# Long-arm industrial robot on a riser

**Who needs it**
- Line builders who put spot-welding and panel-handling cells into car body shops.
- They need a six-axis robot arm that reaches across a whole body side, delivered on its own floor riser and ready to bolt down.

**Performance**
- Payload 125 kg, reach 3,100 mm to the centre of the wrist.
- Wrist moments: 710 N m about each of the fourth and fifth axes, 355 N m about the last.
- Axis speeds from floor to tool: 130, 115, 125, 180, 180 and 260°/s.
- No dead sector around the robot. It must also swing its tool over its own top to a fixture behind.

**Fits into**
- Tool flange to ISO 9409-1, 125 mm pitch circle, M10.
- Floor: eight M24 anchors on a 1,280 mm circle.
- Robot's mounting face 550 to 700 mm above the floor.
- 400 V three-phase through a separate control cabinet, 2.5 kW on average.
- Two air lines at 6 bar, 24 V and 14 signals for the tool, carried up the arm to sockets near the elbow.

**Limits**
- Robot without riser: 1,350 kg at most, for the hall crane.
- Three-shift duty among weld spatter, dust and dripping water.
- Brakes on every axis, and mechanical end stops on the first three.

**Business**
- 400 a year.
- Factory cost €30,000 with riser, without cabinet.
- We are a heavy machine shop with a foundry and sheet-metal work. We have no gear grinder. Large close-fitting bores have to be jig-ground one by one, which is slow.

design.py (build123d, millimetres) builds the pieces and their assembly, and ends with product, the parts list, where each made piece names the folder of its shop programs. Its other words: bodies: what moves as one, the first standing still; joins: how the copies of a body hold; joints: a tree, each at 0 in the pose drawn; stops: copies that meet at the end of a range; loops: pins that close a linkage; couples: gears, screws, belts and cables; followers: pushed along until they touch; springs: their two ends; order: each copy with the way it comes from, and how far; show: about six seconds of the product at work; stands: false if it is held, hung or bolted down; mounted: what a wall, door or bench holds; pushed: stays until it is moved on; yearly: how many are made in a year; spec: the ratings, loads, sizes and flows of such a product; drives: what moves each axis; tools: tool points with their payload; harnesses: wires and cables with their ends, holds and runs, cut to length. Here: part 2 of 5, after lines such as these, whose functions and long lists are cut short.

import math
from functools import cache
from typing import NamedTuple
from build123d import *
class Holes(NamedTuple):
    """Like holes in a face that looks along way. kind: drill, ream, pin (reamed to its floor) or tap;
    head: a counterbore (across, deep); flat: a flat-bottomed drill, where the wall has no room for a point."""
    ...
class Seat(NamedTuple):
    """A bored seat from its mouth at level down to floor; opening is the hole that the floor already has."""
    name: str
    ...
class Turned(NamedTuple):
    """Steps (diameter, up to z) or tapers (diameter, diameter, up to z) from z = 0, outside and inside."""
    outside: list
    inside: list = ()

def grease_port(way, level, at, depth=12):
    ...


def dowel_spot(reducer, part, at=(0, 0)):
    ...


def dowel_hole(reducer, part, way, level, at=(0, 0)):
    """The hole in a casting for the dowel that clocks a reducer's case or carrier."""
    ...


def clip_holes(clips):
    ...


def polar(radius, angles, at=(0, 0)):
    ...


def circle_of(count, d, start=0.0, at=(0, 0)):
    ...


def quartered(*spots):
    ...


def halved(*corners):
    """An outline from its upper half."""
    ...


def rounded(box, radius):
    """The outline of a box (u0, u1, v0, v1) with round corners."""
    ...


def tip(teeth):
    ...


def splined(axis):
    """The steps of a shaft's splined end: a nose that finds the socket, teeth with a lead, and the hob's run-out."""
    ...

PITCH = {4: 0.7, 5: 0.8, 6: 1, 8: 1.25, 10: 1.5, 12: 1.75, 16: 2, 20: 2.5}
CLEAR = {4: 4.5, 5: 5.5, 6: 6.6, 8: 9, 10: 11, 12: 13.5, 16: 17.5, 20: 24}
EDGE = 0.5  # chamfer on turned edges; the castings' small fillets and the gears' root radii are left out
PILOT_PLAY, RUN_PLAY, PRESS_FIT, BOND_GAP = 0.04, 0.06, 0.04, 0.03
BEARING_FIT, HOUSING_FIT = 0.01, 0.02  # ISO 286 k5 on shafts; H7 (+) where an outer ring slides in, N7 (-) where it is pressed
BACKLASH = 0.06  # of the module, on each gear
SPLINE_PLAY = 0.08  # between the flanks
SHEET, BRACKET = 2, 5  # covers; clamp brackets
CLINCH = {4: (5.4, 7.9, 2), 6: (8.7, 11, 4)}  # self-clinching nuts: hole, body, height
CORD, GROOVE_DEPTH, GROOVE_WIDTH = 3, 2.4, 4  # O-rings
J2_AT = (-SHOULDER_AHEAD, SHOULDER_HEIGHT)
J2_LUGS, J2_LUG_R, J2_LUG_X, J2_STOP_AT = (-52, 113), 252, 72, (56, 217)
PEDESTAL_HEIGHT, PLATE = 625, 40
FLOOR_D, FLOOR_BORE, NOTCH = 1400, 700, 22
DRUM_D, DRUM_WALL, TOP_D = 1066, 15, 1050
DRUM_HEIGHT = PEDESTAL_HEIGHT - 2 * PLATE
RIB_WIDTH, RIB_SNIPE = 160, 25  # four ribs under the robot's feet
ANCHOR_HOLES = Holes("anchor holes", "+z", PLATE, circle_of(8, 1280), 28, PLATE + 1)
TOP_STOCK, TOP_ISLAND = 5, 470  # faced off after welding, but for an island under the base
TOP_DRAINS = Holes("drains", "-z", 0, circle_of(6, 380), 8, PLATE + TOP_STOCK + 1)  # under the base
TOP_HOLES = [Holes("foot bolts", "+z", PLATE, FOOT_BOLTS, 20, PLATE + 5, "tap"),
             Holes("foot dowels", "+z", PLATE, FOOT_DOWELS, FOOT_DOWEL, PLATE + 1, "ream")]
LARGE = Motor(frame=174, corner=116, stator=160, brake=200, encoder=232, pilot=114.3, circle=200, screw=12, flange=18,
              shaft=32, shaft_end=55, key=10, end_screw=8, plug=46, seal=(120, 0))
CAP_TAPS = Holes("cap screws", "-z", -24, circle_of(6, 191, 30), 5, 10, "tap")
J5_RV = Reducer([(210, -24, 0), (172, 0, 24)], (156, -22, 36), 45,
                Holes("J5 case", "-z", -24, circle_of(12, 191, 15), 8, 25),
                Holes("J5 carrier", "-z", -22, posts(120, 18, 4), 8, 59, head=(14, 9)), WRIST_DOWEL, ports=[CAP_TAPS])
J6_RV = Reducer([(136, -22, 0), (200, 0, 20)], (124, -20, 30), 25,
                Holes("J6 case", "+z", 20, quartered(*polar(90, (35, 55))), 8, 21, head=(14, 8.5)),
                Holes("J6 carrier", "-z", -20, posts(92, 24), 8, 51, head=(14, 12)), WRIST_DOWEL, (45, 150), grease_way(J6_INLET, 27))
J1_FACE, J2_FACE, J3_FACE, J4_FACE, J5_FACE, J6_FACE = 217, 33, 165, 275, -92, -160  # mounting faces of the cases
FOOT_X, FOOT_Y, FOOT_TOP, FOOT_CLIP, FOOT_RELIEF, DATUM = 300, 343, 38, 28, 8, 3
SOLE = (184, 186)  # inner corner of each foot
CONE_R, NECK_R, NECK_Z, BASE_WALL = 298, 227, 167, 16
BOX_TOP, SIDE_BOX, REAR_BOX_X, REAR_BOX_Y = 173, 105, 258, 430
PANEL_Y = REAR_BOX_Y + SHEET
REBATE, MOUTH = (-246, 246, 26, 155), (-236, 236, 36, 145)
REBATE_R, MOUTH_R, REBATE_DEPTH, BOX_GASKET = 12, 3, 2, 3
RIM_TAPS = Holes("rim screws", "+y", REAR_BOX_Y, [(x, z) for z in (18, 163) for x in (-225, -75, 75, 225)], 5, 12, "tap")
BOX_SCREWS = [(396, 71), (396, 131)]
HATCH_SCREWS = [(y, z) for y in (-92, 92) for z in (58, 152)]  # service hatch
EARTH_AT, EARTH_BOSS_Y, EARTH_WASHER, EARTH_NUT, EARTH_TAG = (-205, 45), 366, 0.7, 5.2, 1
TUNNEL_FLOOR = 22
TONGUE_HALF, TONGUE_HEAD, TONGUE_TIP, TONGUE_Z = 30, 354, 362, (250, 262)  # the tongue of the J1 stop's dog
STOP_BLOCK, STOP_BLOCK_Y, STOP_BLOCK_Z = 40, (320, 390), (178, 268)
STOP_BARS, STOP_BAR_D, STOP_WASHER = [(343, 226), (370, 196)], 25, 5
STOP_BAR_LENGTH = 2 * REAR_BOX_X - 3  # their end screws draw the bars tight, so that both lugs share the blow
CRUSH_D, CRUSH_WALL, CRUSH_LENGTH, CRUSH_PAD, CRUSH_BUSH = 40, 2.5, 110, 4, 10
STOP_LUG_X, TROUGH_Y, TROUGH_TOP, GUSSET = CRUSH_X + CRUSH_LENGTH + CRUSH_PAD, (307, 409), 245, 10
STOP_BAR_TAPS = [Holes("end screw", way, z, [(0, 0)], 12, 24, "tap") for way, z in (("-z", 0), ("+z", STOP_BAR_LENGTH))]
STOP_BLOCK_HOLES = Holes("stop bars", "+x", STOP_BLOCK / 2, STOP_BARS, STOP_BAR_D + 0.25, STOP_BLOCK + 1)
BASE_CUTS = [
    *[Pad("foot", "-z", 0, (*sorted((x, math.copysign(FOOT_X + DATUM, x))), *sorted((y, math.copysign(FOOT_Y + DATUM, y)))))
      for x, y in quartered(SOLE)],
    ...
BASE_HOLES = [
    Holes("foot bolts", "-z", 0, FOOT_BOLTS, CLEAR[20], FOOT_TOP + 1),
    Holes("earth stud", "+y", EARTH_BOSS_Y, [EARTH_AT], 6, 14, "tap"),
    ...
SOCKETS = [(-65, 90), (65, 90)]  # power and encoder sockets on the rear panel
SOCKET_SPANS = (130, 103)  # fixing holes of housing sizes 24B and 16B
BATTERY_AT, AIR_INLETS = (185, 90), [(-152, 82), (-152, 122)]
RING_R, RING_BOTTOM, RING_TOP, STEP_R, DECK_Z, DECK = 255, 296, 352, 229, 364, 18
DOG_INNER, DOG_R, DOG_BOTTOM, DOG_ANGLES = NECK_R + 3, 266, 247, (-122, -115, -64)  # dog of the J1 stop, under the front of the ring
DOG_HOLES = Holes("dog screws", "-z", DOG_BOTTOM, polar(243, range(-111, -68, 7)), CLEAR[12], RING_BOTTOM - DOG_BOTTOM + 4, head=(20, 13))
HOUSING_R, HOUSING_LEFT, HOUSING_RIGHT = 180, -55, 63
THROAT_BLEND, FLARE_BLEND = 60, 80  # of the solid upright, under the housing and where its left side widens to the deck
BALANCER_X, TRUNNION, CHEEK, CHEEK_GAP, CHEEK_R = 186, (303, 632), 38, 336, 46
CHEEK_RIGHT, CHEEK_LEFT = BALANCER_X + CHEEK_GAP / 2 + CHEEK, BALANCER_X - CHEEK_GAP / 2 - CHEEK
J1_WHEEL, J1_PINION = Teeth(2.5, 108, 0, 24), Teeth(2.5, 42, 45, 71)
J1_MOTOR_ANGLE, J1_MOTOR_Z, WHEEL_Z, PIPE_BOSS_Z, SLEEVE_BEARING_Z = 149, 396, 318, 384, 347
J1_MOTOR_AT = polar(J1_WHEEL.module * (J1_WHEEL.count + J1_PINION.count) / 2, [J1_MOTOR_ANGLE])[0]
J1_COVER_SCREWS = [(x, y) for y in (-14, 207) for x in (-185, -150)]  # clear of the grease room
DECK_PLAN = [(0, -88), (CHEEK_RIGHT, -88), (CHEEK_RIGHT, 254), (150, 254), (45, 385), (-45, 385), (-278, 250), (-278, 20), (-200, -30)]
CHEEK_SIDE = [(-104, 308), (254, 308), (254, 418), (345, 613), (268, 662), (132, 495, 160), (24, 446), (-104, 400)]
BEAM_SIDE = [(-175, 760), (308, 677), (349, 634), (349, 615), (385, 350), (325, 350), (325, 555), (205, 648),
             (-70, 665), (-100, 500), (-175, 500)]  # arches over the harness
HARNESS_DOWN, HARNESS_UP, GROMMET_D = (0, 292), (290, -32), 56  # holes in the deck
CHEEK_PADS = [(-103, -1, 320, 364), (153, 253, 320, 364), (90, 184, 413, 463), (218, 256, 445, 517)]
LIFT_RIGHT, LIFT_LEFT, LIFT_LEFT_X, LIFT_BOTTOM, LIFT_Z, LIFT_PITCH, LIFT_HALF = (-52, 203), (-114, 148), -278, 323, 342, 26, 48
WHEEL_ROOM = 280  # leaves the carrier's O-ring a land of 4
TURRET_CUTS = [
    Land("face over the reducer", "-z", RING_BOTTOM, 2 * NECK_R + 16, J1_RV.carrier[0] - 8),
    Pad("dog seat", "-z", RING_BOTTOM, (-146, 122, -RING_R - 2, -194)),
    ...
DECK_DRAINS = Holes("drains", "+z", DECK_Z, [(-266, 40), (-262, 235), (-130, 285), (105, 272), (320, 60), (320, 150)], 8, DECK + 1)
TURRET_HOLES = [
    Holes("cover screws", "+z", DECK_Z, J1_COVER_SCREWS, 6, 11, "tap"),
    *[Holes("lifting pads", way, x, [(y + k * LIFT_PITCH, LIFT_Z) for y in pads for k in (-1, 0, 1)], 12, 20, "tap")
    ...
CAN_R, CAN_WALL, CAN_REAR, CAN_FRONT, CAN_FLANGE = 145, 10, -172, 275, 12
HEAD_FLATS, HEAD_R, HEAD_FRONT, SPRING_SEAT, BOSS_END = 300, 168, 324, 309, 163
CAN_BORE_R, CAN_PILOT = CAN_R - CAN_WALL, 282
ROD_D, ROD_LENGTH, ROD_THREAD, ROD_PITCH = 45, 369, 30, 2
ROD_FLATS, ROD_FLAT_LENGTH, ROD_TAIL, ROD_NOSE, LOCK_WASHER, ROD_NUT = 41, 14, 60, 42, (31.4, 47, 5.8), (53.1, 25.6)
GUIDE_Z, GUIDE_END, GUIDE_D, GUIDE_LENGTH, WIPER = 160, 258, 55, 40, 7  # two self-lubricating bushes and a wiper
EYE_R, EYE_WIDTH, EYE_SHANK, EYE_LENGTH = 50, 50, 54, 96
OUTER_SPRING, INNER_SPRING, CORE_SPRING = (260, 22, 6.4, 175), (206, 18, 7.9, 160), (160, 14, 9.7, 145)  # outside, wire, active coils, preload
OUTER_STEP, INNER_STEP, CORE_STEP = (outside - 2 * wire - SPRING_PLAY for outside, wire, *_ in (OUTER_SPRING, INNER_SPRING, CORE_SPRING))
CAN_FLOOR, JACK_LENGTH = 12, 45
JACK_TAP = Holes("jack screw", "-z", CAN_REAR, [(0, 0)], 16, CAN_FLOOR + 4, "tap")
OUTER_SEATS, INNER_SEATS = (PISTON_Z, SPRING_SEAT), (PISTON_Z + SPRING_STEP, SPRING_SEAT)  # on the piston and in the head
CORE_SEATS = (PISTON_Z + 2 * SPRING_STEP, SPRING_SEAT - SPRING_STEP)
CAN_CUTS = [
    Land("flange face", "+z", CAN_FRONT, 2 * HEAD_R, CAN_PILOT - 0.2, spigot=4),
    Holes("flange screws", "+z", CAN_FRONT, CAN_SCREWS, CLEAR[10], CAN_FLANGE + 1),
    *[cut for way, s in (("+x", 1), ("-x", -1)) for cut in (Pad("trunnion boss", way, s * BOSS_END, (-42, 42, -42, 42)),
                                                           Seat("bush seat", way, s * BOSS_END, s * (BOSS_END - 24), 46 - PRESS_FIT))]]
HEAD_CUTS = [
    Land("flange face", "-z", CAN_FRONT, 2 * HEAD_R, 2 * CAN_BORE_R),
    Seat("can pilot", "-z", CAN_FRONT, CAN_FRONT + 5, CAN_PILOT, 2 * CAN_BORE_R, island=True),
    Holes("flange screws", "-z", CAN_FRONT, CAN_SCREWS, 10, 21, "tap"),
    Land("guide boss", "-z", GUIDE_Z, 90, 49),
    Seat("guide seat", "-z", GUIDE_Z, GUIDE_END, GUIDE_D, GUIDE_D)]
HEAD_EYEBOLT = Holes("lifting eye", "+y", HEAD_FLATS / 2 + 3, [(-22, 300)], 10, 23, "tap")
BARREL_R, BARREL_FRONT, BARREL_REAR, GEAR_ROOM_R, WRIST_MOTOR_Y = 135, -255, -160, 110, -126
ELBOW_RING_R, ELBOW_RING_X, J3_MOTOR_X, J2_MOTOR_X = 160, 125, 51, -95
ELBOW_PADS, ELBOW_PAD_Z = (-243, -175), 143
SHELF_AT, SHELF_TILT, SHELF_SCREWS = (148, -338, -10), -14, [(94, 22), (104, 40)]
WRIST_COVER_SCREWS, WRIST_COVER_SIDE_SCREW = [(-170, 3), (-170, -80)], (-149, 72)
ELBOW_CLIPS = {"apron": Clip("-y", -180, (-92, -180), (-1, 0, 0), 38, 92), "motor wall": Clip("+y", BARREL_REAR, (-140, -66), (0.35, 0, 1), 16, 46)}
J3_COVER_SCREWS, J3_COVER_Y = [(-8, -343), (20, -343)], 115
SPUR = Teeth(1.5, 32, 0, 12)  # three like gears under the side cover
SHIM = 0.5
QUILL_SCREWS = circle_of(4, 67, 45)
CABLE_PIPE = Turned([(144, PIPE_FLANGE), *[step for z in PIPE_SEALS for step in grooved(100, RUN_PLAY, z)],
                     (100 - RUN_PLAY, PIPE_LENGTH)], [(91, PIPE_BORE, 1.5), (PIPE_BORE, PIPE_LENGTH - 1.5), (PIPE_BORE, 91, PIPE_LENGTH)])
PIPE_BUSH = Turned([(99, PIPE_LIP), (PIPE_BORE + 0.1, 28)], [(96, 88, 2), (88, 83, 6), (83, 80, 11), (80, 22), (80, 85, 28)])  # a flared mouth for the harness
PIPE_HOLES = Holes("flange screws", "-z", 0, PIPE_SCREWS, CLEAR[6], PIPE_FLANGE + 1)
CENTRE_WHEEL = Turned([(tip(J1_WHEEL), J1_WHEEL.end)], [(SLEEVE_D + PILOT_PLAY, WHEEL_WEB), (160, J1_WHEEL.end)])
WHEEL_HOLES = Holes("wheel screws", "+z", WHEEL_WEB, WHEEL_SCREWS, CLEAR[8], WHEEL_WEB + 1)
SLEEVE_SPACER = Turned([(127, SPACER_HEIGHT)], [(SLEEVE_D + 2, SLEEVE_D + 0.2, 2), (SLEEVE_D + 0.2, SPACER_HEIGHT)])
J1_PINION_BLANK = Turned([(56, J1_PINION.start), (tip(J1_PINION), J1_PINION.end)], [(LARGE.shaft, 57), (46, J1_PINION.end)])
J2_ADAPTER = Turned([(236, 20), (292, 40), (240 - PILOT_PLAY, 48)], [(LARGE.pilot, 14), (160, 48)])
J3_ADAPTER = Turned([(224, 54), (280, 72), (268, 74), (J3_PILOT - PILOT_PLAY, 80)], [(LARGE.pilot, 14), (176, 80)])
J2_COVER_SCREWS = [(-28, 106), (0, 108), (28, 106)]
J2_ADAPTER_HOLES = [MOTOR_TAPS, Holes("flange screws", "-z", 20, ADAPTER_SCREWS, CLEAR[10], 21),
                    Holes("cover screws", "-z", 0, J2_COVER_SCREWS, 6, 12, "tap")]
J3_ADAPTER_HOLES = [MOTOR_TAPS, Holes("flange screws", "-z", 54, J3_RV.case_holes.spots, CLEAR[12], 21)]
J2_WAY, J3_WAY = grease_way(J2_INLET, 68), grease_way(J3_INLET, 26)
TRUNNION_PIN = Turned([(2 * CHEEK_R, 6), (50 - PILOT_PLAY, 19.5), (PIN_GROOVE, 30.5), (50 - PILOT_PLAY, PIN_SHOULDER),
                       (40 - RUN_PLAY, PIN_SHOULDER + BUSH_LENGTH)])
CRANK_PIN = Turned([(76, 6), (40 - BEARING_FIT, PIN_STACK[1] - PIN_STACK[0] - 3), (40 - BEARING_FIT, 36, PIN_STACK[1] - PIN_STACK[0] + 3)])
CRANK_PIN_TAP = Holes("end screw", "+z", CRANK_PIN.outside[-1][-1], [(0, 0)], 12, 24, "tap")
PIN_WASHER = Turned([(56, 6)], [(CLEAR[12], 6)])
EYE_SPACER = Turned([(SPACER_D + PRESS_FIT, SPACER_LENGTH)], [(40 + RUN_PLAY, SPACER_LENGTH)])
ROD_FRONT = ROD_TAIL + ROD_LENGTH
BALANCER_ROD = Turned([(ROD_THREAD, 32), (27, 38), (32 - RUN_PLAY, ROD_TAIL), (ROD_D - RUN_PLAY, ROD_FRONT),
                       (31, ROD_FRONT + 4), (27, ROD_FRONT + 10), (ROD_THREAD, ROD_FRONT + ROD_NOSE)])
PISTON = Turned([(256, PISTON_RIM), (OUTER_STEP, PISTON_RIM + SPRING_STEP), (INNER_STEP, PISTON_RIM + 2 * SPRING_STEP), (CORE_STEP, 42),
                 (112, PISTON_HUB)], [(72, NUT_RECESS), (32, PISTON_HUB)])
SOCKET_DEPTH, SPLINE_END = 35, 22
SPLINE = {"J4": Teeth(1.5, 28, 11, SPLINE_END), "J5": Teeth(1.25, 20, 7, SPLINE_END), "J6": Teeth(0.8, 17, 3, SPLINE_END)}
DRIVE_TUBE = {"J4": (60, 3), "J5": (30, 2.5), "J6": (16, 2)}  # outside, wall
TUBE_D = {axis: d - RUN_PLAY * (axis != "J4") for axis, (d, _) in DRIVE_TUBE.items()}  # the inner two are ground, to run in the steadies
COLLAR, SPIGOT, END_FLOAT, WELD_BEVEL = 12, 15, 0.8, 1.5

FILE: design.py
STUBS = {axis: Turned([*splined(axis), (tip(SPLINE[axis]), d - 0.2, SOCKET_DEPTH + 4), (d - 0.2, SOCKET_DEPTH + COLLAR - WELD_BEVEL),
                       (d - 0.2, d - 2 * WELD_BEVEL, SOCKET_DEPTH + COLLAR),
                       (d - 2 * wall - 0.1, SOCKET_DEPTH + COLLAR + SPIGOT)], [(bore, SOCKET_DEPTH + COLLAR + SPIGOT)] if bore else ())
         for (axis, (d, wall)), bore in zip(DRIVE_TUBE.items(), (32, 17, 0))}
COUPLINGS = {"J5": Turned([(37, SOCKET_DEPTH + SPIGOT)], [(22.5, SOCKET_DEPTH), (30.1, SOCKET_DEPTH + SPIGOT)]),
             "J6": Turned([(22, SOCKET_DEPTH + SPIGOT)], [(12, SOCKET_DEPTH), (16.1, SOCKET_DEPTH + SPIGOT)])}
SOCKET_Y = {"J4": 295, "J5": 214.5 + END_FLOAT, "J6": 271.5 + END_FLOAT}  # front ends of the three splined joints at the wrist
# The stiff J4 tube steadies the J5 tube at mid-span, and that the J6 tube at the thirds. The first critical speed of the three is
# 5700 rpm, and J6 turns 3510. Three sunk set screws stand in each bush's groove and centre it in the drawn bore
STEADY_Y, STEADY_LENGTH, STEADY_GROOVE, STEADY_SCREW, STEADY_SUNK = {"J4": [870], "J5": [710, 1120]}, 25, 4.5, 4, 0.2
STEADY_TOP = {axis: TUBE_D[axis] / 2 - STEADY_SUNK for axis in STEADY_Y}
STEADY_TAP = Holes("steady screw", "+z", STEADY_SUNK, [(0, 0)], STEADY_SCREW, 5, "tap")
STEADY_BUSHES = {axis: Turned([(d - 2 * wall - 0.15, (STEADY_LENGTH - STEADY_GROOVE) / 2),
                               (2 * (STEADY_TOP[axis] - STEADY_SCREW), (STEADY_LENGTH + STEADY_GROOVE) / 2),
                               (d - 2 * wall - 0.15, STEADY_LENGTH)], [(DRIVE_TUBE[inner][0], STEADY_LENGTH)])
                 for (axis, (d, wall)), inner in zip(DRIVE_TUBE.items(), ("J5", "J6"))}
J6_SPREAD = 30  # between the J6 shaft's two bearings, which hold it in line against its overhung mitre gear
J6_SHAFT_SPACER = Turned([(16, J6_SPREAD)], [(12.2, J6_SPREAD)])
J5_SHAFT = Turned([*splined("J5"), (30, 40), (35 + BEARING_FIT, 57.5), (42, 121.5), (35 + BEARING_FIT, 135.5), (34.8, 205.5 - SHIM),
                   (34 - BOND_GAP, 219.5)], [(17, 198 - J6_SPREAD), (23, 203.5 - J6_SPREAD - SHIM), (28 + BOND_GAP, 219.5)])
J6_SHAFT = Turned([*splined("J6"), (16, 260.5 - J6_SPREAD), (12 + BEARING_FIT, 292.5)])
QUILL = Turned([(78, 5 - SHIM), (40 - BEARING_FIT, 41)], [(28 + HOUSING_FIT, 8), (24, 33), (28 + HOUSING_FIT, 41)])
QUILL_HOLES = Holes("flange screws", "-z", 0, QUILL_SCREWS, CLEAR[5], 6)
CROSS_SHAFT = Turned([(tip(SPUR), SPUR.end), (16, 20 - SHIM), (12 + BEARING_FIT, 77)])
IDLER = Turned([(tip(SPUR), SPUR.end)], [(28 + BOND_GAP, SPUR.end)])
IDLER_STUD = Turned([(12 + BEARING_FIT, 11.5), (16, 21.5), (12 + PRESS_FIT, 38.5)])
IDLER_TAP = Holes("end screw", "-z", 0, [(0, 0)], 5, 10, "tap")
GEAR_SPACER = Turned([(41, 70 - SHIM)], [(35, 70 - SHIM)])  # takes the large mitre gear's thrust to the front bearing
CAP_RIM = 17
J5_CAP = Turned([(120, 168, 10), (168, CAP_RIM), (206, 210, 22), (210, 28)], [(0, 12), (150, 28)])
CAP_HOLES = Holes("cap screws", "-z", CAP_RIM, CAP_TAPS.spots, CLEAR[5], 12, head=(9.5, 6))
CAP_ROOMS = Holes("room for the case screws' heads", "-z", CAP_RIM, J5_RV.case_holes.spots, 13.5, 12)  # they bear on the steel case
TOOL_FLANGE = Turned([(160 - PILOT_PLAY, 8), (163, 31)], [(80, 9), (0, 25), (J6_RV.carrier[0], 31)])  # ISO 9409-1-125-M10
TOOL_HOLES = [Holes("tool screws", "-z", 0, polar(62.5, [a for a in range(0, 360, 30) if a % 180 != 90]), 10, 14, "tap"),
              Holes("tool dowels", "-z", 0, polar(62.5, (90, 270)), 10, 12, "pin"),
              Holes("carrier bolts", "+z", 25, [(u, -v) for u, v in J6_RV.bolts.spots], 8, 14, "tap"),
              dowel_hole(J6_RV, "carrier", "+z", 25)._replace(spots=[(u, -v) for u, v in [dowel_spot(J6_RV, "carrier")]], kind="pin")]

# Harness clamps
HOSE_D, CLAMP_HALF, CLAMP_WIDTH, CLAMP_LENGTH, CLAMP_SCREWS = 38, 28, 66, 48, [(-27, 0), (27, 0)]
# A split rubber liner squeezes the sleeve onto the bundle in each clamp. Its lips cover the clamp's edges, and its mouths flare on a radius
CLAMP_BORE, LINER_BORE, LINER_GRIP, LINER_FLARE, LINER_LIP = 44, 33, 12, 60, (47, 2)
CLAMP_HOLES = Holes("clamp screws", "+x", CLAMP_HALF, CLAMP_SCREWS, CLEAR[5], CLAMP_HALF + 1, head=(9.5, 6))
LOWER_CLAMP = Pos(377, -23, 182) * Rot(Y=-17)
UPPER_CLAMP = Pos(365, -83, 940) * Rot(Y=14)
SHELF = Pos(SHELF_AT) * Rot(X=SHELF_TILT)
SHELF_LENGTH, SHELF_WIDTH = 132, 114
SHELF_CLAMP = Pos(SHELF_LENGTH - CLAMP_LENGTH / 2, CLAMP_WIDTH / 2 + 3, -BRACKET - CLAMP_HALF) * Rot(Y=90)
COVER_HOLES = [Holes("wrist cover screws", "-y", BARREL_REAR - 32, WRIST_COVER_SCREWS, CLEAR[6], 33),
               Holes("J3 cover screws", "-y", -J3_COVER_Y - 17, J3_COVER_SCREWS, CLEAR[6], 18)]
ELBOW_INLET, ELBOW_OUTLET = grease_port("-x", -BARREL_R, (-206, 0), 29), grease_port("-z", -BARREL_R, (0, -222), 29)
ELBOW_HOLES = [
    Holes("equipment pads", "+z", ELBOW_PAD_Z, [(x, y) for y in ELBOW_PADS for x in (-40, 40)], 10, 9, "tap"),
    Holes("shelf screws", "+x", SHELF_AT[0], [tuple((SHELF * Pos(0, *s)).position)[1:] for s in SHELF_SCREWS], 6, 9, "tap"),
    Holes("cover screw", "+x", 130, [WRIST_COVER_SIDE_SCREW], 6, 12, "tap"),
    ELBOW_INLET, ELBOW_OUTLET, *clip_holes(ELBOW_CLIPS)]


# ======================================================================================================
# Features
# ======================================================================================================
ADD, CUT, KEEP = Mode.ADD, Mode.SUBTRACT, Mode.INTERSECT
ACROSS = {"x": Plane.YZ, "y": Plane.XZ, "z": Plane.XY}
DRILL_POINT = 0.3  # of the diameter, at 118 degrees


def point(axis, level, at=(0, 0)):
    place = list(at)
    place.insert("xyz".index(axis[-1]), level)
    return Vector(place)


def unit(way):
    return point(way, -1 if way[0] == "-" else 1)


def stand(way, level=0, at=(0, 0), turn=0):
    """The place of a round piece whose own z looks along way."""
    return Plane(point(way, level, at), x_dir=point(way, 0, (1, 0)), z_dir=unit(way)).location * Rot(Z=turn)


def outline(corners):
    """A sketch through corners (u, v) or (u, v, radius)."""
    with BuildSketch(mode=Mode.PRIVATE) as sketch:
        with BuildLine():
            Polyline([c[:2] for c in corners], close=True)
        make_face()
        for u, v, radius in (c for c in corners if len(c) == 3):
            fillet(sketch.vertices().sort_by_distance((u, v, 0))[0], radius)
    return sketch.sketch


def clipped(flats, radius):
    """A square whose corners are turned off."""
    with BuildSketch(mode=Mode.PRIVATE) as sketch:
        Rectangle(flats, flats)
        Circle(radius, mode=KEEP)
    return sketch.sketch


def oval(a, b, radius):
    with BuildSketch(mode=Mode.PRIVATE) as sketch:
        SlotCenterPoint(((a[0] + b[0]) / 2, (a[1] + b[1]) / 2), b, 2 * radius)
    return sketch.sketch


def slab(axis, a, b, shape, mode=ADD):
    """A sketch or list of corners, extruded along the axis from a to b."""
    sketch = outline(shape) if isinstance(shape, list) else shape
    return extrude(Pos(point(axis, a)) * (ACROSS[axis] * sketch), b - a, dir=unit(axis), mode=mode)


def block(x0, x1, y0, y1, z0, z1, mode=ADD):
    return add(Solid.make_box(x1 - x0, y1 - y0, z1 - z0, Plane((x0, y0, z0))), mode=mode)


def revolved(profile, angle=360):
    """A profile of (radius, z) turned about z."""
    return Solid.revolve(Face(Wire.make_polygon([(r, 0, z) for r, z in profile])), angle, Axis.Z)


def spun(axis, profile, at=(0, 0), mode=ADD):
    """A profile of (radius, level) turned about the axis."""
    return add(stand(axis, 0, at) * revolved(profile), mode=mode)


def boss(axis, a, b, radius, *spots, mode=ADD):
    return add([stand(axis, min(a, b), at) * Solid.make_cylinder(radius, abs(b - a)) for at in spots or [(0, 0)]], mode=mode)


def ring(axis, a, b, inner, outer, at=(0, 0), mode=ADD):
    return spun(axis, [(inner, a), (outer, a), (outer, b), (inner, b)], at, mode)


def drilled(holes):
    """Diameter and depth of the drill that comes first."""
    if holes.kind == "tap":
        return round(holes.d - PITCH[holes.d] + 0.01, 1), holes.depth + (2 if holes.flat else 3) * PITCH[holes.d]
    d = holes.d - 0.3
    return {"ream": (d, holes.depth + 2), "pin": (d, holes.depth - DRILL_POINT * d), "drill": (holes.d, holes.depth)}[holes.kind]


def machine(*cuts):
    """Takes seats and holes out of the piece; lands and pads are drawn at their finished level."""
    for cut in cuts:
        if isinstance(cut, Seat):
            r, depth = cut.d / 2, abs(cut.level - cut.floor)
            mouth = [(r + cut.lead, 0), (r, -cut.lead / math.tan(math.radians(cut.slope)))] if cut.lead else [(r, 0)]
            inner = (cut.opening / 2 - 1) * cut.island
            add(stand(cut.way, cut.level, cut.at) * revolved([(inner, 0), *mouth, (r, -depth), (inner, -depth)]), mode=CUT)
        elif isinstance(cut, Holes) and cut.kind == "pin":
            machine(*[Seat(cut.name, cut.way, cut.level, cut.level + cut.depth, cut.d, at=at, lead=0) for at in cut.spots])
        elif isinstance(cut, Holes):
            d, depth = drilled(cut)
            steps = [step for step in (cut.head, cut.kind != "drill" and (cut.d, cut.depth), d and (d, depth)) if step]
            profile = [(0, 0)]
            for across, deep in steps:
                profile += [(across / 2, profile[-1][1]), (across / 2, -deep)]
            tool = revolved([*profile, (0, profile[-1][1] - DRILL_POINT * d * (not cut.flat))])
            add([stand(cut.way, cut.level, at) * tool for at in cut.spots], mode=CUT)


def contour(steps, bore=False):
    """The (radius, z) line of a turned outside or bore, with its edges chamfered."""
    sign, line, z = -1 if bore else 1, [], 0
    for k, step in enumerate(steps):
        first, last, end = step[0] / 2, step[-2] / 2, step[-1]
        before = sign * (first - steps[k - 1][-2] / 2) if k else EDGE
        after = sign * (last - steps[k + 1][0] / 2) if k + 1 < len(steps) else EDGE
        a, b = (min(EDGE, max(rise, 0)) if first == last > 0 else 0 for rise in (before, after))
        line += [(first - sign * a, z), (first, z + a), (last, end - b), (last - sign * b, end)]
        z = end
    return [p for k, p in enumerate(line) if not k or math.dist(p, line[k - 1]) > 1e-6]

def turn(shape):
    outside = contour(shape.outside)
    inside = contour(shape.inside or [(0, outside[-1][1])], bore=True)
    return spun("z", outside + inside[::-1])


def flank(teeth, radius, thicker=0.0):
    """Half the angle that an involute tooth of 20 degrees covers at that radius."""
    pitch = teeth.module * teeth.count / 2
    roll = [math.acos(min(1, pitch * math.cos(math.radians(20)) / r)) for r in (pitch, radius)]
    width = teeth.module * (math.pi / 2 - BACKLASH) + thicker
    return math.degrees(width / 2 / pitch + (math.tan(roll[0]) - roll[0]) - (math.tan(roll[1]) - roll[1]))


def tooth_points(teeth, socket=False):
    """For each tooth, the points up one flank and down the other; a socket is the spline that takes these teeth."""
    pitch, m = teeth.module * teeth.count / 2, teeth.module
    root, top = (pitch - 1.1 * m, pitch + 1.15 * m) if socket else (pitch - 1.25 * m, pitch + m)
    start = max(root, pitch * math.cos(math.radians(20)))
    radii = ([root] if start > root + 0.05 else []) + [start, (start + top) / 2, top]
    thicker = SPLINE_PLAY if socket else 0
    return [[polar(r, [360 * k / teeth.count + side * flank(teeth, r, thicker)])[0] for side in (-1, 1) for r in radii[::-side]]
            for k in range(teeth.count)]


def gear_outline(teeth, socket=False):
    edges, points = [], tooth_points(teeth, socket)
    for tooth, following in zip(points, points[1:] + points[:1]):
        n = len(tooth) // 2
        edges += [Edge.make_three_point_arc(*tooth[n - 3:n]), Edge.make_line(*tooth[n - 1:n + 1]),
                  Edge.make_three_point_arc(*tooth[n:n + 3]), Edge.make_line(tooth[-1], following[0])]
        edges += [Edge.make_line(*tooth[:2]), Edge.make_line(*tooth[-2:])] if n > 3 else []
    return Wire(edges)


def hob(teeth):
    slab("z", teeth.start, teeth.end, Face(Wire.make_circle(tip(teeth) / 2 + 1), [gear_outline(teeth)]), CUT)


def spline_socket(teeth, start):
    slab("z", start, start + SOCKET_DEPTH, Face(gear_outline(teeth, socket=True)), CUT)


def keyway_top(motor):
    """DIN 6885 keyway in a hub."""
    return motor.shaft / 2 + {6: 2.8, 10: 3.3}[motor.key]


def keyway(motor, start, end):
    block(0, keyway_top(motor), -motor.key / 2, motor.key / 2, start, end, CUT)


def o_ring_groove(bore, level):
    middle = (bore + CORD) / 2
    ring("z", level - GROOVE_DEPTH, level, middle - GROOVE_WIDTH / 2, middle + GROOVE_WIDTH / 2, mode=CUT)


class Folded(NamedTuple):
    """Bent sheet. Each panel is given by the sharp corners of its show side: the first runs anticlockwise seen
    from there, and each further one starts with the edge that it shares with an earlier one."""
    thickness: float
    radius: float
    panels: list
    holes: list = ()
    windows: list = ()


class Bend(NamedTuple):
    parent: int
    a: Vector
    b: Vector
    out: Vector
    onward: Vector
    angle: float
    setback: float


def wall(axis, level, *corners):
    return [point(axis, level, corner) for corner in corners]


def strip(axis, a, b, start, end):
    """A panel from a to b along the axis, between two points of the section."""
    return [point(axis, a, start), point(axis, b, start), point(axis, b, end), point(axis, a, end)]


def bends_of(sheet):
    """The outward normal of each panel, and the bend that leads to each but the first."""
    def away(panel, a, b):
        reach, along = sum(panel, Vector()) / len(panel) - a, (b - a).normalized()
        return (reach - along * reach.dot(along)).normalized()

    first = sheet.panels[0]
    normals, bends = [sum((p.cross(q) for p, q in zip(first, first[1:] + first[:1])), Vector()).normalized()], []
    for panel in sheet.panels[1:]:
        a, b = panel[:2]
        parent = next(k for k, n in enumerate(normals) if all(abs((p - sheet.panels[k][0]).dot(n)) < 1e-4 for p in (a, b)))
        out, onward, normal = -away(sheet.panels[parent], a, b), away(panel, a, b), normals[parent]
        angle = math.atan2(-onward.dot(normal), onward.dot(out))
        normals.append(normal * math.cos(angle) + out * math.sin(angle))
        setback = (sheet.radius + sheet.thickness * (angle > 0)) * math.tan(abs(angle) / 2)
        bends.append(Bend(parent, a, b, out, onward, math.degrees(angle), setback))
    return normals, bends


def flat_of(sheet, index):
    """What stays flat of a panel, once its bends and their reliefs are taken off."""
    face = Face(Wire.make_polygon(sheet.panels[index]))
    for child, bend in enumerate(bends_of(sheet)[1], 1):
        if index in (child, bend.parent):
            inward = bend.onward if index == child else -bend.out
            relief = (bend.b - bend.a).normalized() * 2 * sheet.thickness
            a, b = bend.a - relief, bend.b + relief
            face = face.cut(Face(Wire.make_polygon([a - inward, b - inward, b + inward * bend.setback, a + inward * bend.setback]))).face()
    return face


def fold(sheet):
    normals, bends = bends_of(sheet)
    t = sheet.thickness
    for index, normal in enumerate(normals):
        if index:
            bend = bends[index - 1]
            up, a, b = normals[bend.parent], bend.a - bend.out * bend.setback, bend.b - bend.out * bend.setback
            centre = a - up * (sheet.radius + t) if bend.angle > 0 else a + up * sheet.radius
            section = Face(Wire.make_polygon([a, b, b - up * t, a - up * t]))
            revolve(section, Axis(centre, up.cross(bend.out) * math.copysign(1, bend.angle)), abs(bend.angle))
        extrude(flat_of(sheet, index), t, dir=-normal)
    for spot, d in sheet.holes:
        normal = next(n for n, panel in zip(normals, sheet.panels) if abs((spot - panel[0]).dot(n)) < 1e-4)
        add(Solid.make_cylinder(d / 2, t, Plane(spot, z_dir=-normal)), mode=CUT)
    for window in sheet.windows:
        extrude(Face(Wire.make_polygon(window)), t, both=True, mode=CUT)


def pierced(axis, level, spots, d):
    return [(point(axis, level, at), d) for at in spots]


def window(axis, level, at, width, height):
    return wall(axis, level, *[(at[0] + u, at[1] + v) for u, v in quartered((width / 2, height / 2))])


# ======================================================================================================
# Pedestal and base
# ======================================================================================================
def make_floor_flange():
    with BuildPart() as flange:
        ring("z", 0, PLATE, FLOOR_BORE / 2, FLOOR_D / 2)
        for side in (1, -1):  # notches for lining it up
            slab("z", 0, PLATE, [(side * (FLOOR_D / 2 - NOTCH), 0), (side * FLOOR_D / 2, -NOTCH), (side * FLOOR_D / 2, NOTCH)], CUT)
        machine(ANCHOR_HOLES)
    return flange.part


def make_drum():
    with BuildPart() as drum:
        ring("z", 0, DRUM_HEIGHT, DRUM_D / 2 - DRUM_WALL, DRUM_D / 2)
    return drum.part


def make_pedestal_rib():
    with BuildPart() as rib:
        slab("z", 0, DRUM_WALL, [(0, 0), (RIB_WIDTH - RIB_SNIPE, 0), (RIB_WIDTH, RIB_SNIPE), (RIB_WIDTH, DRUM_HEIGHT - RIB_SNIPE),
                                 (RIB_WIDTH - RIB_SNIPE, DRUM_HEIGHT), (0, DRUM_HEIGHT)])
    return rib.part


def make_top_plate():
    with BuildPart() as plate:
        boss("z", 0, PLATE, TOP_D / 2)
        boss("z", PLATE, PLATE + TOP_STOCK, TOP_ISLAND / 2)
        machine(*TOP_HOLES, TOP_DRAINS)
    return plate.part


@cache
def base_casting():
    x, y, w = FOOT_X, FOOT_Y, BASE_WALL
    with BuildPart() as base:
        slab("z", FOOT_RELIEF, FOOT_TOP, halved((x, y - FOOT_CLIP), (x - FOOT_CLIP, y), (FOOT_CLIP - x, y), (-x, y - FOOT_CLIP)))
        corner = [SOLE, (x, SOLE[1]), (x, y - 78), (x + DATUM, y - 78), (x + DATUM, y + DATUM - FOOT_CLIP),
                  (x + DATUM - FOOT_CLIP, y + DATUM), (x - 72, y + DATUM), (x - 72, y), (SOLE[0], y)]
        for sx, sy in quartered((1, 1)):  # feet, with raised datum faces
            slab("z", 0, FOOT_TOP, [(sx * u, sy * v) for u, v in corner])
        spun("z", [(0, FOOT_TOP), (CONE_R, FOOT_TOP), (NECK_R, NECK_Z), (NECK_R, J1_FACE), (0, J1_FACE)])
        slab("y", -y, -270, [(-92, FOOT_TOP), (92, FOOT_TOP), (79, 52), (-79, 52)])  # seat for a stop block
        slab("y", -298, -260, [(-79, 52), (79, 52), (65, 70), (-65, 70)])
        block(-x, -150, -SIDE_BOX, SIDE_BOX, FOOT_TOP, BOX_TOP)
        tunnel = [(178, 120), (178, 320), (REAR_BOX_X, 348), (REAR_BOX_X, REAR_BOX_Y - 3), (REAR_BOX_X - 3, REAR_BOX_Y)]
        slab("z", FOOT_RELIEF, BOX_TOP, tunnel + [(-u, v) for u, v in reversed(tunnel)])
        # The trough of the J1 stop: a rear wall, which also keeps water off the connector box, two lugs and their gussets
        block(-REAR_BOX_X, REAR_BOX_X, *TROUGH_Y, BOX_TOP - w, TROUGH_TOP)
        block(-STOP_LUG_X, STOP_LUG_X, TROUGH_Y[0] + GUSSET, TROUGH_Y[1] - w, BOX_TOP, TROUGH_TOP, CUT)
        slab("y", TROUGH_Y[0], TROUGH_Y[0] + GUSSET, [(-100, BOX_TOP), (100, BOX_TOP), (170, TROUGH_TOP), (-170, TROUGH_TOP)], CUT)
        # The hollow, the cable tunnel and the hatch
        spun("z", [(0, 0), (CONE_R - w - 2, 0), (CONE_R - w - 2, FOOT_TOP), (NECK_R - 10, NECK_Z - 15), (194, NECK_Z + 5),
                   (194, 180), (0, 180)], mode=CUT)
        room = [(178 - w, 100), (178 - w, 332), (REAR_BOX_X - w, 360), (REAR_BOX_X - w, REAR_BOX_Y - 20)]
        slab("z", TUNNEL_FLOOR, BOX_TOP - w, room + [(-u, v) for u, v in reversed(room)], CUT)
        slab("y", room[-1][1], REAR_BOX_Y, rounded(MOUTH, MOUTH_R), CUT)
        slab("x", -x, -150, [(u, 104 + v, 15) for u, v in quartered((80, 52))], CUT)
        block(-60, 60, 205, CONE_R, FOOT_RELIEF, TUNNEL_FLOOR)
        block(-244, EARTH_AT[0] + 14, 343, EARTH_BOSS_Y, TUNNEL_FLOOR, EARTH_AT[1] + 14)  # earth boss
    return base.part


def make_base():
    with BuildPart() as base:
        add(base_casting())
        machine(*BASE_CUTS, *BASE_HOLES)
        slab("y", REAR_BOX_Y - REBATE_DEPTH, REAR_BOX_Y, rounded(REBATE, REBATE_R), CUT)
    return base.part


def make_box_gasket():
    with BuildPart() as gasket:
        slab("y", 0, BOX_GASKET, rounded(REBATE, REBATE_R))
        slab("y", 0, BOX_GASKET, rounded(MOUTH, MOUTH_R), CUT)
    return gasket.part


def make_stop_block():
    with BuildPart() as stop:
        block(-STOP_BLOCK / 2, STOP_BLOCK / 2, *STOP_BLOCK_Y, *STOP_BLOCK_Z)
        machine(STOP_BLOCK_HOLES)
    return stop.part


def make_stop_bar():
    with BuildPart() as bar:
        boss("z", 0, STOP_BAR_LENGTH, STOP_BAR_D / 2)
        machine(*STOP_BAR_TAPS)
    return bar.part


def make_crush_tube():
    return plain_ring(CRUSH_D - 2 * CRUSH_WALL, CRUSH_D, CRUSH_LENGTH)


SEAM = 3.2  # a flange ends this far from a box's corner
BOX_X, BOX_Z, BOX_BOTTOM, BOX_FRONT = REAR_BOX_X + SHEET, BOX_TOP + SHEET + 1, FOOT_RELIEF - SHEET - 1, 362
SOCKET_SCREWS, BATTERY_SCREWS = [quartered((span / 2, 16)) for span in SOCKET_SPANS], quartered((36, 46))
PANEL_SCREWS = [(x + u, z + v) for (x, z), spots in zip((*SOCKETS, BATTERY_AT), (*SOCKET_SCREWS, BATTERY_SCREWS)) for u, v in spots]
CONNECTOR_BOX = Folded(SHEET, 1, [
    wall("y", PANEL_Y, (-BOX_X, BOX_BOTTOM), (-BOX_X, BOX_Z), (BOX_X, BOX_Z), (BOX_X, BOX_BOTTOM)),
    *[strip("x", SEAM - BOX_X, BOX_X - SEAM, (PANEL_Y, z), (TROUGH_Y[1] + 3, z)) for z in (BOX_Z, BOX_BOTTOM)],
    *[strip("z", 10 + SEAM, BOX_Z - SEAM, (x, PANEL_Y), (x, BOX_FRONT)) for x in (BOX_X, -BOX_X)]],
    [*pierced("x", BOX_X, BOX_SCREWS, 7), *pierced("x", -BOX_X, BOX_SCREWS, 7), *pierced("y", PANEL_Y, RIM_TAPS.spots, CLEAR[5]),
     *pierced("y", PANEL_Y, PANEL_SCREWS, CLINCH[4][0]), *pierced("y", PANEL_Y, [EARTH_AT], CLEAR[6]), *pierced("y", PANEL_Y, AIR_INLETS, 20.5)],
    [*[window("y", PANEL_Y, at, span - 19, 38) for at, span in zip(SOCKETS, SOCKET_SPANS)], window("y", PANEL_Y, BATTERY_AT, 76, 76)])
HATCH = Folded(SHEET, 1, [wall("x", -FOOT_X - SHEET, (-102, 46), (-102, 164), (102, 164), (102, 46))],
               pierced("x", -FOOT_X - SHEET, HATCH_SCREWS, 7))


def make_connector_box():
    with BuildPart() as box:
        fold(CONNECTOR_BOX)
    return box.part


def make_hatch():
    with BuildPart() as hatch:
        fold(HATCH)
    return hatch.part


# ======================================================================================================
# Turret
# ======================================================================================================
@cache
def turret_casting():
    right, inner = CHEEK_RIGHT, CHEEK_RIGHT - CHEEK
    with BuildPart() as upright:  # carries the shoulder housing, and J1's torque to it
        slab("x", -110, 36, [(-275, RING_BOTTOM + 6), (-150, RING_BOTTOM + 6), (-92, DECK_Z), (-135, 700), (-350, 500), (-275, 440, THROAT_BLEND)])
        slab("y", -400, 0, [(36, 290), (36, 720), (-45, 720), (-45, 490, FLARE_BLEND), (-100, 400), (-100, RING_TOP),
                            (-45, RING_TOP), (-45, 290)], KEEP)
        slab("y", -400, -245, [(-40, 372), (0, 372), (0, 425, 18), (-40, 425, 18)], CUT)
        block(-110, 0, -400, 7 - RING_R, RING_BOTTOM, 372, CUT)  # leaves a rib down the front of the ring
        slab("x", 22, 36, [(-250, 372), (-135, 372), (-150, 470), (-250, 455)], CUT)
        slab("x", -110, HOUSING_LEFT, [(-205, 368, 15), (-125, 368, 15), (-140, 490), (-205, 490)], CUT)  # leaves two gussets
    with BuildPart() as turret:
        spun("z", [(0, RING_BOTTOM), (RING_R, RING_BOTTOM), (RING_R, RING_TOP), (STEP_R, RING_TOP), (STEP_R, DECK_Z), (0, DECK_Z)])
        add(Rot(Z=-165) * revolved([(RING_R - 5, RING_BOTTOM + 4), (DOG_R - 3, RING_BOTTOM + 4), (DOG_R - 3, RING_TOP), (RING_R - 5, RING_TOP)], 75))
        slab("x", -124, -45, [(-215, 322), (-256, 322), (-284, 368), (-284, 396), (-245, 396), (-215, RING_TOP)])  # bracket for an adjustable J1 stop
        slab("z", DECK_Z - DECK, DECK_Z, DECK_PLAN)
        for y in LIFT_LEFT:
            block(LIFT_LEFT_X, -170, y - LIFT_HALF, y + LIFT_HALF, LIFT_BOTTOM, DECK_Z - 2)
        slab("x", 190, right, [(-88, DECK_Z), (-122, 325), (-122, 305), (-100, 305), (-72, 346), (-72, DECK_Z)])
        slab("z", 300, 370, [(322, -122), (right + 1, -122), (right + 1, -100)], CUT)
        block(90, inner, 182, 227, DECK_Z, 395)  # cross rib and gusset behind the balancer's head
        slab("y", 227, 254, [(60, 312), (inner, 312), (inner, 550), (193, 386), (60, 386)])
        add(upright.part)
        spun("x", [(0, HOUSING_LEFT), (HOUSING_R - 4, HOUSING_LEFT), (HOUSING_R - 4, -45), (HOUSING_R, -45),
                   (HOUSING_R, HOUSING_RIGHT), (0, HOUSING_RIGHT)], J2_AT)
        back, forward = (polar(HOUSING_R - 6, [angle]) + polar(J2_LUG_R, [angle]) for angle in J2_LUGS)
        for a, b, lug in ((-12, HOUSING_RIGHT, [(-160, -55), (-227, -99), (-214, -120), (-70, -160)]),  # for an adjustable J2 stop
                          (-12, HOUSING_RIGHT, [*forward, (-160, 194), (-120, 125)]),
                          (HOUSING_RIGHT, J2_LUG_X, [*forward, (-130, 208), (-105, 141)]),
                          (20, J2_LUG_X, [*back, *polar(J2_LUG_R, [J2_LUGS[0] - 10]), *polar(HOUSING_R - 4, [J2_LUGS[0] - 16])]),
                          (6, 24, [(-135, 160), (-152, 148), (-152, 128), (-120, 118)]),
                          (HOUSING_LEFT + 2, -38, [(-66, 160), (-70, 171), (-30, 183), (-28, 170)])):  # zero mark
            slab("x", a, b, [(J2_AT[0] + y, J2_AT[1] + z) for y, z in lug])
        boss("x", HOUSING_RIGHT, J2_LUG_X, HOUSING_R + 3, J2_AT, mode=CUT)
        for x, side in ((inner, CHEEK_SIDE), (CHEEK_LEFT, BEAM_SIDE)):
            slab("x", x, x + CHEEK, side)
            boss("x", x, x + CHEEK, CHEEK_R, TRUNNION)
        loft([Plane.YZ.offset(x) * outline(corners) for x, corners in (  # guards on both sides of the hose
            (inner - 2, [(-142, 402), (10, 392), (-68, 511), (-122, 529)]),
            (right + 4, [(-144, 410), (10, 400), (10, 462), (-128, 508)]))], ruled=True)
        slab("x", 250, 261, [(-52, DECK_Z), (5, DECK_Z), (-15, 430), (-36, 436)])
        for pad in CHEEK_PADS:
            block(right, right + 5, *pad)
        # Rooms for the centre wheel, the pinion and the J2 reducer
        relief = [(194, RING_BOTTOM), (236, RING_BOTTOM), (236, 336), (194, 336)]
        add(Rot(Z=DOG_ANGLES[2]) * revolved(relief, 360 + DOG_ANGLES[0] - DOG_ANGLES[2]), mode=CUT)  # the ring is solid over the dog
        boss("z", RING_BOTTOM, J1_MOTOR_Z, 76, J1_MOTOR_AT)
        for screw in circle_of(4, LARGE.circle, 45, J1_MOTOR_AT):
            slab("z", DECK_Z - DECK, J1_MOTOR_Z, oval(J1_MOTOR_AT, screw, 15))
        boss("z", DECK_Z, PIPE_BOSS_Z, 84)
        boss("z", SLEEVE_BEARING_Z - 6, SLEEVE_BEARING_Z, WHEEL_ROOM / 2 + 2, mode=CUT)
        boss("z", SLEEVE_BEARING_Z, 366, 69, mode=CUT)
        boss("z", 313, J1_MOTOR_Z - 16, 60, J1_MOTOR_AT, mode=CUT)
        boss("x", -28, J2_FACE - 20, 144, J2_AT, mode=CUT)
        boss("z", 300, DECK_Z, GROMMET_D / 2, HARNESS_DOWN, HARNESS_UP, mode=CUT)
    return turret.part


def make_turret():
    with BuildPart() as turret:
        add(turret_casting())
        machine(*TURRET_CUTS, *TURRET_HOLES, DECK_DRAINS)
    return turret.part


@cache
def dog_casting():
    with BuildPart() as dog:
        for start, end, bottom in zip(DOG_ANGLES, DOG_ANGLES[1:], (DOG_BOTTOM + 9, DOG_BOTTOM)):
            add(Rot(Z=start) * revolved([(DOG_INNER, bottom), (DOG_R, bottom), (DOG_R, RING_BOTTOM), (DOG_INNER, RING_BOTTOM)], end - start))
        tongue = [(38, -RING_R), (22, 8 - TONGUE_HEAD), (TONGUE_HALF, -TONGUE_HEAD), (TONGUE_HALF, -TONGUE_TIP)]
        slab("z", *TONGUE_Z, tongue + [(-x, y) for x, y in reversed(tongue)])
        fillet(dog.edges(Select.NEW), 2.5)
    return dog.part


def make_stop_dog():
    with BuildPart() as dog:
        add(dog_casting())
        machine(DOG_HOLES)
    return dog.part


def make_sleeve_spacer():
    return turned_piece(SLEEVE_SPACER)


def make_cable_pipe():
    with BuildPart() as pipe:
        turn(CABLE_PIPE)
        machine(PIPE_HOLES)
    return pipe.part


def make_pipe_bush():
    return turned_piece(PIPE_BUSH)


def make_centre_wheel():
    with BuildPart() as wheel:
        turn(CENTRE_WHEEL)
        hob(J1_WHEEL)
        machine(WHEEL_HOLES)
    return wheel.part


def make_j1_pinion():
    with BuildPart() as pinion:
        turn(J1_PINION_BLANK)
        hob(J1_PINION)
        keyway(LARGE, 0, J1_PINION.end)
    return pinion.part


def make_j2_adapter():
    with BuildPart() as adapter:
        turn(J2_ADAPTER)
        machine(*J2_ADAPTER_HOLES, *J2_WAY)
    return adapter.part


def make_j3_adapter():
    with BuildPart() as adapter:
        turn(J3_ADAPTER)
        machine(*J3_ADAPTER_HOLES, *J3_WAY)
    return adapter.part


J1_COVER_REAR, J1_COVER_LEGS = 189, (-202, -108)


def j1_cover_sheet():
    a, b = J1_COVER_LEGS
    left, right, front, rear, top, hem, foot = -303, -68, 4, J1_COVER_REAR, 642, 440, DECK_Z + SHEET
    return Folded(SHEET, 1, [
        wall("z", top, (left, front), (right, front), (right, rear), (left, rear)),
        strip("y", front + SEAM, rear - SEAM, (left, top), (left, hem)),
        wall("y", front, (left + SEAM, top), (right, top), (right, 410), (b, 410), (b, foot), (a, foot), (a, hem), (left + SEAM, hem)),
        strip("x", left + SEAM, right, (rear, top), (rear, 510)),
        strip("x", a, b, (front, foot), (front - 28, foot))],
        pierced("z", foot, J1_COVER_SCREWS[:2], 7))


def cover_stay_sheet():
    """Rear leg of the J1 cover, spot-welded to it."""
    y, foot = J1_COVER_REAR + SHEET, DECK_Z + SHEET
    return Folded(SHEET, 1, [strip("x", *J1_COVER_LEGS, (y, 540), (y, foot)), strip("x", *J1_COVER_LEGS, (y, foot), (y + 26, foot))],
                  pierced("z", foot, J1_COVER_SCREWS[2:], 7))


def j2_cover_sheet():
    end, mouth, top, eave, front, rear = -339, J2_MOTOR_X - SHEET, 94, 89, -121, 126
    a, b = end + SEAM, mouth - SEAM
    return Folded(SHEET, 1, [
        wall("z", top, (end, -eave), (b, -eave), (b, -50), (mouth, -50), (mouth, 50), (b, 50), (b, eave), (end, eave)),
        wall("x", mouth, (-50, top), (50, top), (50, 108), (25, 117), (-25, 117), (-50, 108)),
        strip("x", a, b, (-eave, top), (front, 64)),
        wall("y", front, (a, 64), (b, 64), (b, -52), (-245, -52), (-245, -63), (a, -63)),
        strip("x", a, -245, (front, -63), (-92, -92)),
        strip("x", a, b, (eave, top), (rear, 64)),
        wall("y", rear, (a, 64), (b, 64), (b, 48), (-305, 48), (-305, -63), (a, -63)),  # open over the plugs
        wall("x", end, (SEAM - eave, top), (eave - SEAM, top), (eave - SEAM, top - 3), (rear - 2, 61), (rear - 2, -63), (eave, -92),
             (-eave, -92), (front + 2, -62), (front + 2, 61), (SEAM - eave, top - 3)),
        strip("x", a, -245, (-92, -92), (-48, -92))],
        pierced("x", mouth, J2_COVER_SCREWS, 7))


def make_j1_cover():
    with BuildPart() as cover:
        fold(j1_cover_sheet())
    return cover.part


def make_cover_stay():
    with BuildPart() as stay:
        fold(cover_stay_sheet())
    return stay.part


def make_j2_cover():
    with BuildPart() as cover:
        fold(j2_cover_sheet())
    return cover.part


# ======================================================================================================
# Balancer
# ======================================================================================================
@cache
def can_casting():
    floor, back = CAN_REAR + CAN_FLOOR, CAN_FRONT - CAN_FLANGE
    with BuildPart() as can:
        spun("z", [(0, CAN_REAR), (CAN_R - 6, CAN_REAR), (CAN_R, CAN_REAR + 10), (CAN_R, CAN_FRONT), (0, CAN_FRONT)])
        slab("z", back, CAN_FRONT, clipped(HEAD_FLATS, HEAD_R))
        spun("z", [(HEAD_R - 3, back), (HEAD_R + 1, back), (HEAD_R + 1, back + 4)], mode=CUT)
        boss("z", CAN_FRONT, CAN_FRONT + CAN_CUTS[0].spigot, CAN_CUTS[0].opening / 2)
        slab("x", -BOSS_END, BOSS_END, halved((42, 20), (20, 42), (-20, 42), (-42, 20)))
        spun("z", [(0, floor), (CAN_BORE_R - 3, floor), (CAN_BORE_R, floor + 3), (CAN_BORE_R, HEAD_FRONT), (0, HEAD_FRONT)], mode=CUT)
    return can.part


CAN_VENTS = Holes("vents", "-z", CAN_REAR, circle_of(4, 220), 8, 13)


def make_balancer_can():
    with BuildPart() as can:
        add(can_casting())
        machine(*CAN_CUTS, CAN_VENTS, JACK_TAP)
    return can.part

@cache
def head_casting():
    with BuildPart() as head:
        slab("z", CAN_FRONT, HEAD_FRONT, clipped(HEAD_FLATS, HEAD_R))
        block(-40, 20, HEAD_FLATS / 2, HEAD_FLATS / 2 + 3, CAN_FRONT + 8, HEAD_FRONT - 6)  # pad for a lifting eye
        # Spring pocket, guide boss and the recess for the rod eye
        boss("z", CAN_FRONT, SPRING_SEAT, CAN_BORE_R, mode=CUT)
        spun("z", [(0, GUIDE_Z), (42, GUIDE_Z), (46, 245), (CORE_STEP / 2, 280), (CORE_STEP / 2, CORE_SEATS[1]), (INNER_STEP / 2, CORE_SEATS[1]),
                   (INNER_STEP / 2, SPRING_SEAT), (0, SPRING_SEAT)])
        spun("z", [(0, GUIDE_END), (30, GUIDE_END), (42, 278), (42, HEAD_FRONT), (0, HEAD_FRONT)], mode=CUT)
    return head.part


HEAD_VENTS = Holes("vents", "+z", HEAD_FRONT, polar(118, (115, 180, 245)), 8, 25)


def make_balancer_head():
    with BuildPart() as head:
        add(head_casting())
        machine(*HEAD_CUTS, HEAD_VENTS, HEAD_EYEBOLT)
    return head.part


EYE_SEAT = Seat("bearing seat", "+x", EYE_WIDTH / 2, -14, 80 - PRESS_FIT, 72)
EYE_THREAD = 40


def eye_blank(stock=0):
    with BuildPart() as eye:
        boss("x", -EYE_WIDTH / 2, EYE_WIDTH / 2, EYE_R)
        block(-EYE_WIDTH / 2, EYE_WIDTH / 2, -EYE_SHANK / 2, EYE_SHANK / 2, -EYE_LENGTH - stock, 0)
        boss("x", -EYE_WIDTH / 2, EYE_WIDTH / 2, EYE_SEAT.opening / 2, mode=CUT)
    return eye.part


def make_rod_eye():
    core = ROD_THREAD - ROD_PITCH
    with BuildPart() as eye:
        add(eye_blank())
        machine(EYE_SEAT)
        boss("z", -EYE_LENGTH, EYE_THREAD + 4 - EYE_LENGTH, core / 2, mode=CUT)
        boss("z", -EYE_LENGTH, EYE_THREAD - EYE_LENGTH, ROD_THREAD / 2, mode=CUT)
    return eye.part


def turned_piece(shape, *cuts):
    with BuildPart() as piece:
        turn(shape)
        machine(*cuts)
    return piece.part


def make_balancer_rod():
    with BuildPart() as rod:
        turn(BALANCER_ROD)
        with PolarLocations(0, 2):
            block(ROD_FLATS / 2, ROD_D, -ROD_D, ROD_D, ROD_FRONT - ROD_FLAT_LENGTH, ROD_FRONT, CUT)
    return rod.part


def make_piston():
    return turned_piece(PISTON)


def make_trunnion_pin():
    return turned_piece(TRUNNION_PIN)


def make_crank_pin():
    return turned_piece(CRANK_PIN, CRANK_PIN_TAP)


def make_pin_washer():
    return turned_piece(PIN_WASHER)


def make_eye_spacer():
    return turned_piece(EYE_SPACER)


def plain_ring(bore, outside, length):
    with BuildPart() as piece:
        ring("z", 0, length, bore / 2, outside / 2)
    return piece.part


def fitted_spring(spring, seats):
    outside, wire, *_ = spring
    return plain_ring(outside - 2 * wire, outside, seats[1] - seats[0])


def make_outer_spring():
    return fitted_spring(OUTER_SPRING, OUTER_SEATS)


def make_inner_spring():
    return fitted_spring(INNER_SPRING, INNER_SEATS)


def make_core_spring():
    return fitted_spring(CORE_SPRING, CORE_SEATS)
